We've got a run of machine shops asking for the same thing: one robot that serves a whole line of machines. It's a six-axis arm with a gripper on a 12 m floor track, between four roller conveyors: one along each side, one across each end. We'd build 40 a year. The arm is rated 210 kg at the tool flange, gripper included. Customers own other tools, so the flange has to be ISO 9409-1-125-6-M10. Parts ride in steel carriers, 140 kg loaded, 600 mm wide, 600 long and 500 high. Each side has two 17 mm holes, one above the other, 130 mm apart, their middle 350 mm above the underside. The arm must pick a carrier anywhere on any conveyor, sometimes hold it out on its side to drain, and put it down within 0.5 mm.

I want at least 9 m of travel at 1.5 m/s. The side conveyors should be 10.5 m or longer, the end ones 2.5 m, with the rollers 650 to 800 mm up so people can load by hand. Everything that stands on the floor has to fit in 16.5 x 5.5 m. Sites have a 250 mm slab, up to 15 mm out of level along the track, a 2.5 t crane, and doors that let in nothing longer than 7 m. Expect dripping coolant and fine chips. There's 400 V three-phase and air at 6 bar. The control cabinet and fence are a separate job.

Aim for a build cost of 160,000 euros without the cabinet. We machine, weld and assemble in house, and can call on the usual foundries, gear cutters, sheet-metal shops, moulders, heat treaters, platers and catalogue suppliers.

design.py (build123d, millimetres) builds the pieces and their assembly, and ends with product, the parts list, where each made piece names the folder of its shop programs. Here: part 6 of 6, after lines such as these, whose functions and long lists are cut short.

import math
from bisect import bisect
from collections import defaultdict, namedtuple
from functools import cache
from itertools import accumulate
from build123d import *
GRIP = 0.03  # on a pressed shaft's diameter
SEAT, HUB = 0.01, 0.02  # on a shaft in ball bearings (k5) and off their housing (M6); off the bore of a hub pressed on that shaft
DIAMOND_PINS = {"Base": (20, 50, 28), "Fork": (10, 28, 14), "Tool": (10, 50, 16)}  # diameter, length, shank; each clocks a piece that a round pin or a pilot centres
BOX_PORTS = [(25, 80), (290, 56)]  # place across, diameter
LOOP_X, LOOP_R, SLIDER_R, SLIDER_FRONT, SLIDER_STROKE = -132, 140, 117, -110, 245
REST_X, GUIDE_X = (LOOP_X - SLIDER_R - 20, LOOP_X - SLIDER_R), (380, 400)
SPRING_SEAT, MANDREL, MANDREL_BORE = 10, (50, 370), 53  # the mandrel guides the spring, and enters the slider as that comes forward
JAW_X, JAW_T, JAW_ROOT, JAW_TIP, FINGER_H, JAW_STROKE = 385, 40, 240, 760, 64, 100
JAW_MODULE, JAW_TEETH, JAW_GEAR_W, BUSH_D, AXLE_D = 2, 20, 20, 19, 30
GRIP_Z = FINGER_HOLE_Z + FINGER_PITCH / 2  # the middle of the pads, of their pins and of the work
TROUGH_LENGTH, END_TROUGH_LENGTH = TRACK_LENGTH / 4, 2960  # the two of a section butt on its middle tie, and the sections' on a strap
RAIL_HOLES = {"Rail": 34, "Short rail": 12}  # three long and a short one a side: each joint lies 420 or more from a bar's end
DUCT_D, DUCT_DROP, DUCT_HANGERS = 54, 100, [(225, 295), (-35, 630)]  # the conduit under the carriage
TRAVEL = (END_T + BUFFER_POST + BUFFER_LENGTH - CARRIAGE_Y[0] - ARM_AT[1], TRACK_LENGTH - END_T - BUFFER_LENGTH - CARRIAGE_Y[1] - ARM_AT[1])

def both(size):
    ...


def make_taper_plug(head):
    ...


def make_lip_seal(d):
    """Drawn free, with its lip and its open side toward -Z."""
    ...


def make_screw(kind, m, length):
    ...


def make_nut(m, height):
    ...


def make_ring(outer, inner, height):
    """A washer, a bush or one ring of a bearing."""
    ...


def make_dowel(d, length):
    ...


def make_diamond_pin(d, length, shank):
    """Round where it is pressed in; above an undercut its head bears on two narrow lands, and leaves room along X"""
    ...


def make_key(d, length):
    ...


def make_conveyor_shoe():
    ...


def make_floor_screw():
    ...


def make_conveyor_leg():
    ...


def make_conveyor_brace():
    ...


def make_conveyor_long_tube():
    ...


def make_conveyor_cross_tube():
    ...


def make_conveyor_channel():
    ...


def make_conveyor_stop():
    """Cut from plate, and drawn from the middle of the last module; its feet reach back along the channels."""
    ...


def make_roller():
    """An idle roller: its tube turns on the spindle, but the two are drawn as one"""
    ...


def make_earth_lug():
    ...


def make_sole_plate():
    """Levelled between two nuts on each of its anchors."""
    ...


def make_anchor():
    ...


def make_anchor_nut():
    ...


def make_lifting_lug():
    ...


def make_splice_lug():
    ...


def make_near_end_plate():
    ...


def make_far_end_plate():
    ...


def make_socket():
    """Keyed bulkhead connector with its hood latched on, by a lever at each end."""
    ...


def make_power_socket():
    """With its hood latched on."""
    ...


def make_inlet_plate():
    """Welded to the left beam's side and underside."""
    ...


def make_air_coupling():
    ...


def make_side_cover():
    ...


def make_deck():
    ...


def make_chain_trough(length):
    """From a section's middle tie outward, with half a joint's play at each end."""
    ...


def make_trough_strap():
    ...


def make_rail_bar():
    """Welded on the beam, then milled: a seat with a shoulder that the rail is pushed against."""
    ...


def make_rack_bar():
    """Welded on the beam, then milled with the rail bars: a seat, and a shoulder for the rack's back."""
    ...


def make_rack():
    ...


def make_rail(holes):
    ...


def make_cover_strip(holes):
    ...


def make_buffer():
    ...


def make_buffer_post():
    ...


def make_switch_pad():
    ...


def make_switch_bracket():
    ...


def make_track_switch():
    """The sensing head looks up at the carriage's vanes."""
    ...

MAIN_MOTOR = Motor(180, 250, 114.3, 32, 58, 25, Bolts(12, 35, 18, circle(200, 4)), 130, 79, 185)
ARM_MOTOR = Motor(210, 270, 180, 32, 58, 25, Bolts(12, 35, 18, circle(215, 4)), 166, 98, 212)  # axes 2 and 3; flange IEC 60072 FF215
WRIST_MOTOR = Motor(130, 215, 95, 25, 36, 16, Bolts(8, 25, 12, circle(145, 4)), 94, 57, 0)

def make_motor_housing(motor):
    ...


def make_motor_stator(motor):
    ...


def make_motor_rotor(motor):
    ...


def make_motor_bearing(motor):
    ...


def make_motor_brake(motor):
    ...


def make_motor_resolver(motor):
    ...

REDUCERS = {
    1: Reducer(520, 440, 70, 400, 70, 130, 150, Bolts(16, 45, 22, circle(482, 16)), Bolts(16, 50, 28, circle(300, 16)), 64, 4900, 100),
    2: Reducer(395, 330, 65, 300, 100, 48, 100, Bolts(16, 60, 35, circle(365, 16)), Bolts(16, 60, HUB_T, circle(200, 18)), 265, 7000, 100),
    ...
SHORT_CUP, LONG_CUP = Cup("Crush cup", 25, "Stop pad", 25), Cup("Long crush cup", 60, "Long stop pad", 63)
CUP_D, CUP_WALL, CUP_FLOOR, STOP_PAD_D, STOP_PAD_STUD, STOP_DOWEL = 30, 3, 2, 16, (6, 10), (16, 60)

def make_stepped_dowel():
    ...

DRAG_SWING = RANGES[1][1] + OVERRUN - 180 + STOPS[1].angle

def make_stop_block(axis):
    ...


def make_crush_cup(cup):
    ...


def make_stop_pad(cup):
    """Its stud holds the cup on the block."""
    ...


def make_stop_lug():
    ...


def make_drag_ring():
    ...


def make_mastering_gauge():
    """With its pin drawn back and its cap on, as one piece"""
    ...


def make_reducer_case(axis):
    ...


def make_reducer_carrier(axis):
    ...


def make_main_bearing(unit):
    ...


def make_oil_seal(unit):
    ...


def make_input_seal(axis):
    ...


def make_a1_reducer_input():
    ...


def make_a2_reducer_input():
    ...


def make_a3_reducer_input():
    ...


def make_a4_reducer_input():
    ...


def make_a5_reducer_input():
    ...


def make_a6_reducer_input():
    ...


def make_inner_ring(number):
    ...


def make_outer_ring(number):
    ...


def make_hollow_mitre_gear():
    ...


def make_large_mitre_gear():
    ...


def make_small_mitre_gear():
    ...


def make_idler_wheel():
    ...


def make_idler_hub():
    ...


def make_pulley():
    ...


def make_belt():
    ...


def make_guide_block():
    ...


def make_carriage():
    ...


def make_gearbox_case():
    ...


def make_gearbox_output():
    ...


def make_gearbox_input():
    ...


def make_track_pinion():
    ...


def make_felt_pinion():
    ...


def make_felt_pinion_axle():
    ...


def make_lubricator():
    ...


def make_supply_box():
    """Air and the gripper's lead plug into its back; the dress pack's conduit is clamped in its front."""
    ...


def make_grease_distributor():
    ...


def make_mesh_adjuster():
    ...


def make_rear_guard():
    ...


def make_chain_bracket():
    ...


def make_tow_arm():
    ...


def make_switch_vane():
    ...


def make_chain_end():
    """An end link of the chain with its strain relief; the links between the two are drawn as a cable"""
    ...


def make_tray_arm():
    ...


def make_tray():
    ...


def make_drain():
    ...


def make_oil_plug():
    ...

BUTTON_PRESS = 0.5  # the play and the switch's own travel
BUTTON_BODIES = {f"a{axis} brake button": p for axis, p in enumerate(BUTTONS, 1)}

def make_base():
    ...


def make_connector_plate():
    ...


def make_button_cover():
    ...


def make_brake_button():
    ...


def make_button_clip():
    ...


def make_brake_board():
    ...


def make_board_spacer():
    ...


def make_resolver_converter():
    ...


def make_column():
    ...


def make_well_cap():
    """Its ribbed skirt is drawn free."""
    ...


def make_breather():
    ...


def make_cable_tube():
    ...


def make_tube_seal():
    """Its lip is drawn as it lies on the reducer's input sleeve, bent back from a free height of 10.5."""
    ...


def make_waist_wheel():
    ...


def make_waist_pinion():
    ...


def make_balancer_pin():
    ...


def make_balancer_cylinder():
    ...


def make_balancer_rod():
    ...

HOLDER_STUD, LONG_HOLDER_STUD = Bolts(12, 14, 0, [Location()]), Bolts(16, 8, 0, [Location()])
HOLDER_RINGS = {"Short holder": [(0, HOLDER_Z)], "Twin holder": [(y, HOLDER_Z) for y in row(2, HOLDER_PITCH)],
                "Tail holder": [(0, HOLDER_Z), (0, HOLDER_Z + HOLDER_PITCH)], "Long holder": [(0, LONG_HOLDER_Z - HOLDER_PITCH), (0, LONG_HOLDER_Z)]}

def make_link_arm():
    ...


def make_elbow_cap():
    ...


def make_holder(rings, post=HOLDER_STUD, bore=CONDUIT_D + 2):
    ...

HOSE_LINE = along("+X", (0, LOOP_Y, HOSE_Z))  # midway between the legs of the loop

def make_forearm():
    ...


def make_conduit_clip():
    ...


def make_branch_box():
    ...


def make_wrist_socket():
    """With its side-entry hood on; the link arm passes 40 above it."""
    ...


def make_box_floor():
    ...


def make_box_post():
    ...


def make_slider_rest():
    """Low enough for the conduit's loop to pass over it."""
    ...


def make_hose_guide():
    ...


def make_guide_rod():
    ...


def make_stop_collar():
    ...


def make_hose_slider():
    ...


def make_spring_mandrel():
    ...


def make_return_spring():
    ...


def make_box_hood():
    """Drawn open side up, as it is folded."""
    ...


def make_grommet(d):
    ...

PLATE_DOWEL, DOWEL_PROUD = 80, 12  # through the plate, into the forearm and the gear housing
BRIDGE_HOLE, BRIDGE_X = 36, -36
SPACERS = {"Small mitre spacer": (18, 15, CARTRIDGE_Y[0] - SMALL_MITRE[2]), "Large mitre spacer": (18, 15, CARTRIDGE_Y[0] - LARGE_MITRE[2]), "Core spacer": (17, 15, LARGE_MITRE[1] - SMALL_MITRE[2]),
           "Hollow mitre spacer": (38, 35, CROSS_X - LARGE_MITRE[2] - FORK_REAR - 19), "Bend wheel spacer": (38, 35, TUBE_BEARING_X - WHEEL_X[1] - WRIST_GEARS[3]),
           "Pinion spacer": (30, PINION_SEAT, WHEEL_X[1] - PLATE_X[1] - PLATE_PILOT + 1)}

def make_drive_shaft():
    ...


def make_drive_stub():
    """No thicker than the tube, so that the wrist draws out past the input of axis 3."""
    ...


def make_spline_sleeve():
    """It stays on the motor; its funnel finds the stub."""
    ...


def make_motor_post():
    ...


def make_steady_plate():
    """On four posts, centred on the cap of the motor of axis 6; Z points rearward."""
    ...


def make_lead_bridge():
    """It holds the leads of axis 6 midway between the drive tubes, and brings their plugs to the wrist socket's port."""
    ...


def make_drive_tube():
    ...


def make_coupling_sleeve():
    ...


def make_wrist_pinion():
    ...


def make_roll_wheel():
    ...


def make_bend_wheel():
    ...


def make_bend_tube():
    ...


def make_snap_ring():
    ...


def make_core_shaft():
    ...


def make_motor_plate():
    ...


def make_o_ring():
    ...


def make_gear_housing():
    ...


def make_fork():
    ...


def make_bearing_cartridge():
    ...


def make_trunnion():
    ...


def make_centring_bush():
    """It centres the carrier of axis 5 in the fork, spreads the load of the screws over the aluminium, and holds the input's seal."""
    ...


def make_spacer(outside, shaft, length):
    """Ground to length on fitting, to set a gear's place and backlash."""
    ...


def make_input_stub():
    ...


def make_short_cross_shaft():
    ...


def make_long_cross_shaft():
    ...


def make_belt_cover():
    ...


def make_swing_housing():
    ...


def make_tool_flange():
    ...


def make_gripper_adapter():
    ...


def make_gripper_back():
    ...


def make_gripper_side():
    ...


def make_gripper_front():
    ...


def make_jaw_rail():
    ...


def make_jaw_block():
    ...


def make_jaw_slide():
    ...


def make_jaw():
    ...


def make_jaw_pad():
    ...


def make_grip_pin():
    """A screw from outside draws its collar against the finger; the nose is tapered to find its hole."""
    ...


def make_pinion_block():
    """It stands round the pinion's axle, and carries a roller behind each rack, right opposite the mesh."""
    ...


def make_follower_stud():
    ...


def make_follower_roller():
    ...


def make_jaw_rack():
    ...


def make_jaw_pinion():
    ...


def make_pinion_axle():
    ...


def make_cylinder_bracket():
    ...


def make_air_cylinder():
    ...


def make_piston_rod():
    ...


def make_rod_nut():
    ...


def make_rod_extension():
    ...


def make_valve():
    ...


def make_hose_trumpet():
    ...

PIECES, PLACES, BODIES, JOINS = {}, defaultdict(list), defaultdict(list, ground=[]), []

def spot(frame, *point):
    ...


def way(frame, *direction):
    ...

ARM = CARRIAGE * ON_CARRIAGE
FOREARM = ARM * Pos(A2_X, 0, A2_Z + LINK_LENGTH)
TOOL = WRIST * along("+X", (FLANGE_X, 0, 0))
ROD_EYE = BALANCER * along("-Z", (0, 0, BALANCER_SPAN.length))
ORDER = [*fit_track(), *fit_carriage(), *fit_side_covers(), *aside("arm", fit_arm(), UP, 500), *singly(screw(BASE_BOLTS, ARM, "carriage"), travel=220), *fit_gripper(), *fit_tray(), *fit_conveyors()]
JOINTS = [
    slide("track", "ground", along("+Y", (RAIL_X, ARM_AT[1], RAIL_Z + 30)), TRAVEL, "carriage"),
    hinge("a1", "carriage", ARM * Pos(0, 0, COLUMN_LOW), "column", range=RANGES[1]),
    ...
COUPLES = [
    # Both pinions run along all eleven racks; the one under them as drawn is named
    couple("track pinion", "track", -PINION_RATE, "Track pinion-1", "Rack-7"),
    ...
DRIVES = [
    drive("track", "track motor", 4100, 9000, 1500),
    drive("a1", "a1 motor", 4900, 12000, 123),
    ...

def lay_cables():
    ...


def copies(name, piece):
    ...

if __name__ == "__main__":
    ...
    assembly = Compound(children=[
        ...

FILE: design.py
        *copies("Lifting lug", make_lifting_lug()),  # Lifting lug
        *copies("Splice lug", make_splice_lug()),  # Splice lug
        *copies("Rail bar", make_rail_bar()),  # Rail bar
        *copies("Rack bar", make_rack_bar()),  # Rack bar
        *copies("Switch pad", make_switch_pad()),  # Switch pad
        *copies("Near end plate", make_near_end_plate()),  # Near end plate
        *copies("Far end plate", make_far_end_plate()),  # Far end plate
        *copies("Hex bolt M16x60", make_screw("ISO4017", 16, 60)),  # Hex bolt M16x60
        *copies("Nut M16", make_nut(16, 14.8)),  # Nut M16
        *copies("Anchor nut", make_anchor_nut()),  # Anchor nut
        *copies("Sole plate", make_sole_plate()),  # Sole plate
        *copies("Switch bracket", make_switch_bracket()),  # Switch bracket
        *copies("Anchor", make_anchor()),  # Anchor
        *copies("Washer M12", make_ring(24, 13, 2.5)),  # Washer M12
        *copies("Nut M12", make_nut(12, 10.8)),  # Nut M12
        *copies("Socket", make_socket()),  # Socket
        *copies("Inlet plate", make_inlet_plate()),  # Inlet plate
        *copies("Power socket", make_power_socket()),  # Power socket
        *copies("Cap screw M6x12", make_screw("ISO4762", 6, 12)),  # Cap screw M6x12
        *copies("Air coupling", make_air_coupling()),  # Air coupling
        *copies("Cap screw M5x12", make_screw("ISO4762", 5, 12)),  # Cap screw M5x12
        *copies("Earth lug", make_earth_lug()),  # Earth lug
        *copies("Cap screw M6x8", make_screw("ISO4762", 6, 8)),  # Cap screw M6x8
        *copies("Chain trough", make_chain_trough(TROUGH_LENGTH)),  # Chain trough
        *copies("End trough", make_chain_trough(END_TROUGH_LENGTH)),  # End trough
        *copies("Trough strap", make_trough_strap()),  # Trough strap
        *copies("Chain bracket", make_chain_bracket()),  # Chain bracket
        *copies("Button screw M6x10", make_screw("ISO7380", 6, 10)),  # Button screw M6x10
        *copies("Rack", make_rack()),  # Rack
        *copies("Dowel 8x60", make_dowel(8, 60)),  # Dowel 8x60
        *copies("Cap screw M8x40", make_screw("ISO4762", 8, 40)),  # Cap screw M8x40
        *copies("Tow arm", make_tow_arm()),  # Tow arm
        *copies("Chain end", make_chain_end()),  # Chain end
        *copies("Cap screw M6x16", make_screw("ISO4762", 6, 16)),  # Cap screw M6x16
        *copies("Deck", make_deck()),  # Deck
        *copies("Button screw M6x12", make_screw("ISO7380", 6, 12)),  # Button screw M6x12
        *copies("Track switch", make_track_switch()),  # Track switch
        *copies("Cap screw M5x45", make_screw("ISO4762", 5, 45)),  # Cap screw M5x45
        *copies("Rail", make_rail(RAIL_HOLES["Rail"])),  # Rail
        *copies("Cover strip", make_cover_strip(RAIL_HOLES["Rail"])),  # Cover strip
        *copies("Short rail", make_rail(RAIL_HOLES["Short rail"])),  # Short rail
        *copies("Short cover strip", make_cover_strip(RAIL_HOLES["Short rail"])),  # Short cover strip
        *copies("Cap screw M12x35", make_screw("ISO4762", 12, 35)),  # Cap screw M12x35
        *copies("Guide block", make_guide_block()),  # Guide block
        *copies("Set screw M12x30", make_screw("ISO4026", 12, 30)),  # Set screw M12x30
        *copies("Buffer", make_buffer()),  # Buffer
        *copies("Buffer post", make_buffer_post()),  # Buffer post
        *copies("Gearbox case", make_gearbox_case()),  # Gearbox case
        *copies("Gearbox output", make_gearbox_output()),  # Gearbox output
        *copies("Gearbox input", make_gearbox_input()),  # Gearbox input
        *copies("Key 12x8x32", make_key(40, 32)),  # Key 12x8x32
        *copies("Track pinion", make_track_pinion()),  # Track pinion
        *copies("Carriage", make_carriage()),  # Carriage
        *copies("Switch vane", make_switch_vane()),  # Switch vane
        *copies("Cap screw M8x16", make_screw("ISO4762", 8, 16)),  # Cap screw M8x16
        *copies("Cap screw M12x45", make_screw("ISO4762", 12, 45)),  # Cap screw M12x45
        *copies("Cap screw M6x35", make_screw("ISO4762", 6, 35)),  # Cap screw M6x35
        *copies("Cap screw M12x40", make_screw("ISO4762", 12, 40)),  # Cap screw M12x40
        *copies("Main motor housing", make_motor_housing(MAIN_MOTOR)),  # Main motor housing
        *copies("Main motor stator", make_motor_stator(MAIN_MOTOR)),  # Main motor stator
        *copies("Main motor rotor", make_motor_rotor(MAIN_MOTOR)),  # Main motor rotor
        *copies("Main motor brake", make_motor_brake(MAIN_MOTOR)),  # Main motor brake
        *copies("Main motor resolver", make_motor_resolver(MAIN_MOTOR)),  # Main motor resolver
        *copies("Main motor bearing", make_motor_bearing(MAIN_MOTOR)),  # Main motor bearing
        *copies("Key 10x8x25", make_key(32, 25)),  # Key 10x8x25
        *copies("Felt pinion axle", make_felt_pinion_axle()),  # Felt pinion axle
        *copies("Felt pinion", make_felt_pinion()),  # Felt pinion
        *copies("Cap screw M8x20", make_screw("ISO4762", 8, 20)),  # Cap screw M8x20
        *copies("Lubricator", make_lubricator()),  # Lubricator
        *copies("Supply box", make_supply_box()),  # Supply box
        *copies("Grease distributor", make_grease_distributor()),  # Grease distributor
        *copies("Mesh adjuster", make_mesh_adjuster()),  # Mesh adjuster
        *copies("Rear guard", make_rear_guard()),  # Rear guard
        *copies("Duct hanger", make_holder([(0, DUCT_DROP)], bore=DUCT_D + 2)),  # Duct hanger
        *copies("Dowel 20x50", make_dowel(20, 50)),  # Dowel 20x50
        *copies("Base diamond pin", make_diamond_pin(*DIAMOND_PINS["Base"])),  # Base diamond pin
        *copies("Side cover", make_side_cover()),  # Side cover
        *copies("Column", make_column()),  # Column
        *copies("A1 reducer case", make_reducer_case(1)),  # A1 reducer case
        *copies("A1 reducer carrier", make_reducer_carrier(1)),  # A1 reducer carrier
        *copies("A1 reducer input", make_a1_reducer_input()),  # A1 reducer input
        *copies("A1 main bearing", make_main_bearing(REDUCERS[1])),  # A1 main bearing
        *copies("A1 oil seal", make_oil_seal(REDUCERS[1])),  # A1 oil seal
        *copies("A1 input seal", make_input_seal(1)),  # A1 input seal
        *copies("A1 stop block", make_stop_block(1)),  # A1 stop block
        *copies("Stop pad", make_stop_pad(SHORT_CUP)),  # Stop pad
        *copies("Long stop pad", make_stop_pad(LONG_CUP)),  # Long stop pad
        *copies("Crush cup", make_crush_cup(SHORT_CUP)),  # Crush cup
        *copies("Long crush cup", make_crush_cup(LONG_CUP)),  # Long crush cup
        *copies("Stop dowel", make_dowel(STOP_DOWEL[0] + SEAT, STOP_DOWEL[1])),  # Stop dowel
        *copies("Stepped dowel", make_stepped_dowel()),  # Stepped dowel
        *copies("Cap screw M16x45", make_screw("ISO4762", 16, 45)),  # Cap screw M16x45
        *copies("Cap screw M16x90", make_screw("ISO4762", 16, 90)),  # Cap screw M16x90
        *copies("Cap screw M16x70", make_screw("ISO4762", 16, 70)),  # Cap screw M16x70
        *copies("Drag ring", make_drag_ring()),  # Drag ring
        *copies("Mastering gauge", make_mastering_gauge()),  # Mastering gauge
        *copies("Cap screw M4x20", make_screw("ISO4762", 4, 20)),  # Cap screw M4x20
        *copies("Flush plug", make_taper_plug(0)),  # Flush plug
        *copies("Filler plug", make_taper_plug(7)),  # Filler plug
        *copies("Key 12x8x22", make_key(40, 22)),  # Key 12x8x22
        *copies("Waist wheel", make_waist_wheel()),  # Waist wheel
        *copies("Tube seal", make_tube_seal()),  # Tube seal
        *copies("Well cap", make_well_cap()),  # Well cap
        *copies("Breather", make_breather()),  # Breather
        *copies("Cap screw M16x60", make_screw("ISO4762", 16, 60)),  # Cap screw M16x60
        *copies("Base", make_base()),  # Base
        *copies("Cap screw M16x50", make_screw("ISO4762", 16, 50)),  # Cap screw M16x50
        *copies("Connector plate", make_connector_plate()),  # Connector plate
        *copies("Button cover", make_button_cover()),  # Button cover
        *copies("Brake button", make_brake_button()),  # Brake button
        *copies("Button clip", make_button_clip()),  # Button clip
        *copies("Board spacer", make_board_spacer()),  # Board spacer
        *copies("Brake board", make_brake_board()),  # Brake board
        *copies("Cap screw M3x6", make_screw("ISO4762", 3, 6)),  # Cap screw M3x6
        *copies("Resolver converter", make_resolver_converter()),  # Resolver converter
        *copies("Cap screw M5x16", make_screw("ISO4762", 5, 16)),  # Cap screw M5x16
        *copies("Cable tube", make_cable_tube()),  # Cable tube
        *copies("Waist pinion", make_waist_pinion()),  # Waist pinion
        *copies("A2 reducer case", make_reducer_case(2)),  # A2 reducer case
        *copies("A2 reducer carrier", make_reducer_carrier(2)),  # A2 reducer carrier
        *copies("A2 reducer input", make_a2_reducer_input()),  # A2 reducer input
        *copies("A2 main bearing", make_main_bearing(REDUCERS[2])),  # A2 main bearing
        *copies("A2 oil seal", make_oil_seal(REDUCERS[2])),  # A2 oil seal
        *copies("A2 stop block", make_stop_block(2)),  # A2 stop block
        *copies("Stop lug", make_stop_lug()),  # Stop lug
        *copies("Arm motor housing", make_motor_housing(ARM_MOTOR)),  # Arm motor housing
        *copies("Arm motor stator", make_motor_stator(ARM_MOTOR)),  # Arm motor stator
        *copies("Arm motor rotor", make_motor_rotor(ARM_MOTOR)),  # Arm motor rotor
        *copies("Arm motor brake", make_motor_brake(ARM_MOTOR)),  # Arm motor brake
        *copies("Arm motor resolver", make_motor_resolver(ARM_MOTOR)),  # Arm motor resolver
        *copies("Arm motor bearing", make_motor_bearing(ARM_MOTOR)),  # Arm motor bearing
        *copies("Link arm", make_link_arm()),  # Link arm
        *copies("Balancer cylinder", make_balancer_cylinder()),  # Balancer cylinder
        *copies("Balancer rod", make_balancer_rod()),  # Balancer rod
        *copies("Balancer pin", make_balancer_pin()),  # Balancer pin
        *copies("Cap screw M12x70", make_screw("ISO4762", 12, 70)),  # Cap screw M12x70
        *copies("Forearm", make_forearm()),  # Forearm
        *copies("Swing housing", make_swing_housing()),  # Swing housing
        *copies("A6 reducer case", make_reducer_case(6)),  # A6 reducer case
        *copies("A6 reducer carrier", make_reducer_carrier(6)),  # A6 reducer carrier
        *copies("A6 reducer input", make_a6_reducer_input()),  # A6 reducer input
        *copies("A6 main bearing", make_main_bearing(REDUCERS[6])),  # A6 main bearing
        *copies("A6 oil seal", make_oil_seal(REDUCERS[6])),  # A6 oil seal
        *copies("Key 5x5x10", make_key(15, 10)),  # Key 5x5x10
        *copies("Small mitre gear", make_small_mitre_gear()),  # Small mitre gear
        *copies("Cap screw M8x30", make_screw("ISO4762", 8, 30)),  # Cap screw M8x30
        *copies("Tool flange", make_tool_flange()),  # Tool flange
        *copies("Cap screw M8x35", make_screw("ISO4762", 8, 35)),  # Cap screw M8x35
        *copies("A5 reducer case", make_reducer_case(5)),  # A5 reducer case
        *copies("A5 reducer carrier", make_reducer_carrier(5)),  # A5 reducer carrier
        *copies("A5 reducer input", make_a5_reducer_input()),  # A5 reducer input
        *copies("A5 main bearing", make_main_bearing(REDUCERS[5])),  # A5 main bearing
        *copies("A5 oil seal", make_oil_seal(REDUCERS[5])),  # A5 oil seal
        *copies("Bearing 6912 inner", make_inner_ring(6912)),  # Bearing 6912 inner
        *copies("Bearing 6912 outer", make_outer_ring(6912)),  # Bearing 6912 outer
        *copies("Fork", make_fork()),  # Fork
        *copies("A4 reducer case", make_reducer_case(4)),  # A4 reducer case
        *copies("A4 reducer carrier", make_reducer_carrier(4)),  # A4 reducer carrier
        *copies("A4 reducer input", make_a4_reducer_input()),  # A4 reducer input
        *copies("A4 main bearing", make_main_bearing(REDUCERS[4])),  # A4 main bearing
        *copies("A4 oil seal", make_oil_seal(REDUCERS[4])),  # A4 oil seal
        *copies("Bend tube", make_bend_tube()),  # Bend tube
        *copies("Snap ring", make_snap_ring()),  # Snap ring
        *copies("Bearing 6807 inner", make_inner_ring(6807)),  # Bearing 6807 inner
        *copies("Bearing 6807 outer", make_outer_ring(6807)),  # Bearing 6807 outer
        *copies("Key 8x7x16", make_key(25, 16)),  # Key 8x7x16
        *copies("Hollow mitre gear", make_hollow_mitre_gear()),  # Hollow mitre gear
        *copies("Core shaft", make_core_shaft()),  # Core shaft
        *copies("Bearing 6802 inner", make_inner_ring(6802)),  # Bearing 6802 inner
        *copies("Bearing 6802 outer", make_outer_ring(6802)),  # Bearing 6802 outer
        *copies("Cap screw M10x25", make_screw("ISO4762", 10, 25)),  # Cap screw M10x25
        *copies("Bearing cartridge", make_bearing_cartridge()),  # Bearing cartridge
        *copies("Short cross shaft", make_short_cross_shaft()),  # Short cross shaft
        *copies("Bearing 6002 inner", make_inner_ring(6002)),  # Bearing 6002 inner
        *copies("Bearing 6002 outer", make_outer_ring(6002)),  # Bearing 6002 outer
        *copies("Key 5x5x16", make_key(15, 16)),  # Key 5x5x16
        *copies("Large mitre gear", make_large_mitre_gear()),  # Large mitre gear
        *copies("Cap screw M6x20", make_screw("ISO4762", 6, 20)),  # Cap screw M6x20
        *copies("Long cross shaft", make_long_cross_shaft()),  # Long cross shaft
        *copies("Trunnion", make_trunnion()),  # Trunnion
        *copies("Centring bush", make_centring_bush()),  # Centring bush
        *copies("Input stub", make_input_stub()),  # Input stub
        *copies("Bearing 6204 inner", make_inner_ring(6204)),  # Bearing 6204 inner
        *copies("Bearing 6204 outer", make_outer_ring(6204)),  # Bearing 6204 outer
        *copies("Lip seal 20x35x7", make_lip_seal(20)),  # Lip seal 20x35x7
        *copies("Lip seal 25x40x7", make_lip_seal(25)),  # Lip seal 25x40x7
        *copies("Lip seal 65x85x8", make_lip_seal(65)),  # Lip seal 65x85x8
        *copies("Small mitre spacer", make_spacer(*SPACERS["Small mitre spacer"])),  # Small mitre spacer
        *copies("Large mitre spacer", make_spacer(*SPACERS["Large mitre spacer"])),  # Large mitre spacer
        *copies("Core spacer", make_spacer(*SPACERS["Core spacer"])),  # Core spacer
        *copies("Hollow mitre spacer", make_spacer(*SPACERS["Hollow mitre spacer"])),  # Hollow mitre spacer
        *copies("Bend wheel spacer", make_spacer(*SPACERS["Bend wheel spacer"])),  # Bend wheel spacer
        *copies("Pinion spacer", make_spacer(*SPACERS["Pinion spacer"])),  # Pinion spacer
        *copies("Washer M5", make_ring(18, 5.5, 2)),  # Washer M5
        *copies("Pulley", make_pulley()),  # Pulley
        *copies("Belt", make_belt()),  # Belt
        *copies("Idler hub", make_idler_hub()),  # Idler hub
        *copies("Idler wheel", make_idler_wheel()),  # Idler wheel
        *copies("Belt cover", make_belt_cover()),  # Belt cover
        *copies("Gear housing", make_gear_housing()),  # Gear housing
        *copies("Roll wheel", make_roll_wheel()),  # Roll wheel
        *copies("Bend wheel", make_bend_wheel()),  # Bend wheel
        *copies("Coupling sleeve", make_coupling_sleeve()),  # Coupling sleeve
        *copies("Motor plate", make_motor_plate()),  # Motor plate
        *copies("O-ring", make_o_ring()),  # O-ring
        *copies("Dowel 10x80", make_dowel(10, PLATE_DOWEL)),  # Dowel 10x80
        *copies("Fork diamond pin", make_diamond_pin(*DIAMOND_PINS["Fork"])),  # Fork diamond pin
        *copies("Drive shaft", make_drive_shaft()),  # Drive shaft
        *copies("Drive stub", make_drive_stub()),  # Drive stub
        *copies("Drive tube", make_drive_tube()),  # Drive tube
        *copies("Bearing 6005 inner", make_inner_ring(6005)),  # Bearing 6005 inner
        *copies("Bearing 6005 outer", make_outer_ring(6005)),  # Bearing 6005 outer
        *copies("Key 6x6x40", make_key(20, 40)),  # Key 6x6x40

        *copies("Bearing 6804 inner", make_inner_ring(6804)),  # Bearing 6804 inner
        *copies("Bearing 6804 outer", make_outer_ring(6804)),  # Bearing 6804 outer
        *copies("Spline sleeve", make_spline_sleeve()),  # Spline sleeve
        *copies("Motor post", make_motor_post()),  # Motor post
        *copies("Steady plate", make_steady_plate()),  # Steady plate
        *copies("Lead bridge", make_lead_bridge()),  # Lead bridge
        *copies("Bridge grommet", make_grommet(BRIDGE_HOLE)),  # Bridge grommet
        *copies("Wrist pinion", make_wrist_pinion()),  # Wrist pinion
        *copies("Wrist motor housing", make_motor_housing(WRIST_MOTOR)),  # Wrist motor housing
        *copies("Wrist motor stator", make_motor_stator(WRIST_MOTOR)),  # Wrist motor stator
        *copies("Wrist motor rotor", make_motor_rotor(WRIST_MOTOR)),  # Wrist motor rotor
        *copies("Wrist motor brake", make_motor_brake(WRIST_MOTOR)),  # Wrist motor brake
        *copies("Wrist motor resolver", make_motor_resolver(WRIST_MOTOR)),  # Wrist motor resolver
        *copies("Wrist motor bearing", make_motor_bearing(WRIST_MOTOR)),  # Wrist motor bearing
        *copies("Cap screw M8x25", make_screw("ISO4762", 8, 25)),  # Cap screw M8x25
        *copies("Cap screw M10x100", make_screw("ISO4762", 10, 100)),  # Cap screw M10x100
        *copies("A3 reducer case", make_reducer_case(3)),  # A3 reducer case
        *copies("A3 reducer carrier", make_reducer_carrier(3)),  # A3 reducer carrier
        *copies("A3 reducer input", make_a3_reducer_input()),  # A3 reducer input
        *copies("A3 main bearing", make_main_bearing(REDUCERS[3])),  # A3 main bearing
        *copies("A3 oil seal", make_oil_seal(REDUCERS[3])),  # A3 oil seal
        *copies("A3 input seal", make_input_seal(3)),  # A3 input seal
        *copies("A3 stop block", make_stop_block(3)),  # A3 stop block
        *copies("Cap screw M12x90", make_screw("ISO4762", 12, 90)),  # Cap screw M12x90
        *copies("Cap screw M12x80", make_screw("ISO4762", 12, 80)),  # Cap screw M12x80
        *copies("Cap screw M12x50", make_screw("ISO4762", 12, 50)),  # Cap screw M12x50
        *copies("Elbow cap", make_elbow_cap()),  # Elbow cap
        *copies("Box floor", make_box_floor()),  # Box floor
        *copies("Box post", make_box_post()),  # Box post
        *copies("Button screw M8x16", make_screw("ISO7380", 8, 16)),  # Button screw M8x16
        *copies("Short holder", make_holder(HOLDER_RINGS["Short holder"])),  # Short holder
        *copies("Box hood", make_box_hood()),  # Box hood
        *copies("Wide grommet", make_grommet(BOX_PORTS[0][1])),  # Wide grommet
        *copies("Narrow grommet", make_grommet(BOX_PORTS[1][1])),  # Narrow grommet
        *copies("Slider rest", make_slider_rest()),  # Slider rest
        *copies("Hose guide", make_hose_guide()),  # Hose guide
        *copies("Guide rod", make_guide_rod()),  # Guide rod
        *copies("Set screw M6x8", make_screw("ISO4026", 6, 8)),  # Set screw M6x8
        *copies("Hose slider", make_hose_slider()),  # Hose slider
        *copies("Spring mandrel", make_spring_mandrel()),  # Spring mandrel
        *copies("Return spring", make_return_spring()),  # Return spring
        *copies("Conduit clip", make_conduit_clip()),  # Conduit clip
        *copies("Stop collar", make_stop_collar()),  # Stop collar
        *copies("Branch box", make_branch_box()),  # Branch box
        *copies("Wrist socket", make_wrist_socket()),  # Wrist socket
        *copies("Oil plug", make_oil_plug()),  # Oil plug
        *copies("Long holder", make_holder(HOLDER_RINGS["Long holder"], LONG_HOLDER_STUD)),  # Long holder
        *copies("Twin holder", make_holder(HOLDER_RINGS["Twin holder"])),  # Twin holder
        *copies("Tail holder", make_holder(HOLDER_RINGS["Tail holder"])),  # Tail holder
        *copies("Hex bolt M24x70", make_screw("ISO4017", 24, 70)),  # Hex bolt M24x70
        *copies("Tool diamond pin", make_diamond_pin(*DIAMOND_PINS["Tool"])),  # Tool diamond pin
        *copies("Gripper adapter", make_gripper_adapter()),  # Gripper adapter
        *copies("Gripper back", make_gripper_back()),  # Gripper back
        *copies("Cap screw M10x45", make_screw("ISO4762", 10, 45)),  # Cap screw M10x45
        *copies("Hex bolt M12x50", make_screw("ISO4017", 12, 50)),  # Hex bolt M12x50
        *copies("Jaw rail", make_jaw_rail()),  # Jaw rail
        *copies("Valve", make_valve()),  # Valve
        *copies("Cap screw M5x50", make_screw("ISO4762", 5, 50)),  # Cap screw M5x50
        *copies("Pinion axle", make_pinion_axle()),  # Pinion axle
        *copies("Cap screw M8x60", make_screw("ISO4762", 8, 60)),  # Cap screw M8x60
        *copies("Pinion block", make_pinion_block()),  # Pinion block
        *copies("Follower stud", make_follower_stud()),  # Follower stud
        *copies("Follower roller", make_follower_roller()),  # Follower roller
        *copies("Dowel 6x35", make_dowel(6, 35)),  # Dowel 6x35
        *copies("Jaw pinion", make_jaw_pinion()),  # Jaw pinion
        *copies("Pinion bush", make_ring(BUSH_D + GRIP, 15, JAW_GEAR_W)),  # Pinion bush
        *copies("Washer M8", make_ring(24, 8.4, 2)),  # Washer M8
        *copies("Cap screw M8x90", make_screw("ISO4762", 8, 90)),  # Cap screw M8x90
        *copies("Jaw block", make_jaw_block()),  # Jaw block
        *copies("Jaw slide", make_jaw_slide()),  # Jaw slide
        *copies("Jaw rack", make_jaw_rack()),  # Jaw rack
        *copies("Cap screw M6x30", make_screw("ISO4762", 6, 30)),  # Cap screw M6x30
        *copies("Air cylinder", make_air_cylinder()),  # Air cylinder
        *copies("Piston rod", make_piston_rod()),  # Piston rod
        *copies("Rod nut", make_rod_nut()),  # Rod nut
        *copies("Rod extension", make_rod_extension()),  # Rod extension
        *copies("Cylinder bracket", make_cylinder_bracket()),  # Cylinder bracket
        *copies("Cap screw M10x30", make_screw("ISO4762", 10, 30)),  # Cap screw M10x30
        *copies("Gripper side", make_gripper_side()),  # Gripper side
        *copies("Jaw", make_jaw()),  # Jaw
        *copies("Jaw pad", make_jaw_pad()),  # Jaw pad
        *copies("Grip pin", make_grip_pin()),  # Grip pin
        *copies("Hose trumpet", make_hose_trumpet()),  # Hose trumpet
        *copies("Gripper front", make_gripper_front()),  # Gripper front
        *copies("Tray", make_tray()),  # Tray
        *copies("Drain", make_drain()),  # Drain
        *copies("Tray arm", make_tray_arm()),  # Tray arm
        *copies("Cap screw M10x20", make_screw("ISO4762", 10, 20)),  # Cap screw M10x20
        *copies("Button screw M6x8", make_screw("ISO7380", 6, 8)),  # Button screw M6x8
        *copies("Conveyor shoe", make_conveyor_shoe()),  # Conveyor shoe
        *copies("Floor screw", make_floor_screw()),  # Floor screw
        *copies("Conveyor leg", make_conveyor_leg()),  # Conveyor leg
        *copies("Conveyor long tube", make_conveyor_long_tube()),  # Conveyor long tube
        *copies("Conveyor brace", make_conveyor_brace()),  # Conveyor brace
        *copies("Conveyor cross tube", make_conveyor_cross_tube()),  # Conveyor cross tube
        *copies("Conveyor channel", make_conveyor_channel()),  # Conveyor channel
        *copies("Hex bolt M6x10", make_screw("ISO4017", 6, 10)),  # Hex bolt M6x10
        *copies("Roller", make_roller()),  # Roller
        *copies("Conveyor stop", make_conveyor_stop()),  # Conveyor stop
    ])

    product = {
        "name": "Six-axis 210 kg robot with a jaw gripper on a 12 m floor track, with roller conveyors",
        "yearly": 40,
        "pieces": PIECES,
        "bodies": BODIES,
        "joins": JOINS,
        "joints": JOINTS,
        "couples": COUPLES,
        "drives": DRIVES,
        "loops": [{"between": ["balancer rod", "link"], "at": spot(ROD_EYE), "axis": way(ARM, 0, 1, 0)}],
        "stops": [{"joint": "track", "at": TRAVEL[0], "between": ["Carriage-1", "Buffer-1"]}, {"joint": "track", "at": TRAVEL[1], "between": ["Carriage-1", "Buffer-3"]},
                  *({"joint": "left jaw", "at": end, "between": ["Piston rod-1", "Air cylinder-1"]} for end in (0, JAW_STROKE)),
                  *({"joint": "hose slider", "at": end, "between": ["Hose slider-1", stop]} for end, stop in ((0, "Slider rest-1"), (SLIDER_STROKE, "Stop collar-1"))),
                  *({"joint": name, "at": end, "between": [f"{piece}-{k}", stop]} for k, name in enumerate(BUTTON_BODIES, 1)
                    for end, piece, stop in ((0, "Button clip", "Connector plate-1"), (-BUTTON_PRESS, "Brake button", "Brake board-1"))),
                  *({"joint": "drag ring", "at": end, "between": ["Drag ring-1", "A1 reducer carrier-1"]} for end in both(DRAG_SWING))],
        "followers": [{"joint": "drag ring", "between": ["Drag ring-1", "Long stop pad-1", "Long stop pad-2"], "pushed": True}],
        "springs": [{"copy": "Return spring-1", "from": ["hose slider", spot(FOREARM * HOSE_LINE, 0, 0, SLIDER_FRONT - SPRING_SEAT)], "to": ["forearm", spot(FOREARM * HOSE_LINE, 0, 0, GUIDE_X[0])]}],
        "tolerances": {"together": [["A3 stop block", "Forearm"]]},  # their dowel holes are reamed through both
        "stands": False,  # track and conveyors are anchored in the slab
        "mounted": [name for name in BODIES["ground"] if name.startswith(("Anchor-", "Floor screw", "Conveyor shoe"))],
        "tools": [{"on": "Gripper back-1", "at": spot(TOOL, 0, 0, GRIP_Z), "payload_kg": 155}],  # 210 kg on the flange, less the gripper; level, it asks 1250 Nm of axis 5
        # Supply, from the controller's own cabinet through the power socket under the far end, the data socket in the far end plate, and the chain:
        #   400 V three-phase, 32 A -> 600 V link -> seven servo drives: four of 26 A, 64 A peak (track, axes 1 to 3; 70 A contacts, 6 mm2 in the chain, 4 mm2 in the arm),
        #   three of 9 A, 20 A peak (axes 4 to 6; 40 A contacts, 2.5 mm2). Sockets and branch box are rated 830 V.
        #   Breaker, fuses and the motors' overload protection are in the cabinet. Track, carriage and arm each have an earth lead and screw; each motor has one in its power lead.
        #   24 V 10 A, brake supply -> the drives' two-pole brake outputs, 0.9 A (wrist 0.55 A) -> the rest contacts of the brake board's relays -> the motors' power leads.
        #   24 V 5 A, rescue supply, live only while the cabinet's key switch has the drives off -> brake board: a button under the cover changes both poles of one brake over to it.
        #   24 V 4 A, logic supply -> resolver converter 0.5 A, lubricator 0.4 A, five track switches 0.1 A, valve and piston sensors 0.2 A.  Air: 6 bar, through the coupling beside the power socket.
        # Track motor: its own power and resolver leads from the chain. Axes 1 and 2: leads from the base's power socket and the converter, up the cable tube.
        # Axes 3 to 6: the harness to the branch box, then two leads each; those of axis 6 go on through the socket on the forearm's flank. The converter reads the arm's six resolvers and answers through the data socket.
        # Valve and piston sensors: a hybrid lead (fieldbus and 24 V) and the air hose go from the chain to the supply box, and on through the dress pack.
        "cables": lay_cables(),  # a bundle in one conduit, hose or chain is one cable
        "order": ORDER,
        "show": [{"move": {"track": -4600, "a1": -90, "a2": 34, "a3": -17, "a5": 73, "a6": 0, "hose slider": 115}, "seconds": 3},
                 {"move": {"left jaw": 80}, "seconds": 0.5},
                 {"move": {"track": -1800, "a1": 0, "a2": 10, "a3": -15, "a4": 45, "a5": 50, "a6": 90, "hose slider": 90}, "seconds": 2},
                 {"move": {"track": 1000, "a1": 90, "a2": 29, "a3": -9, "a4": 0, "a5": 70, "a6": 180, "hose slider": 30}, "seconds": 2},
                 {"move": {"left jaw": 0}, "seconds": 0.5}],
        "spec": {"grams": 7000000, "size": [4950, 14700, 2720]},
    }
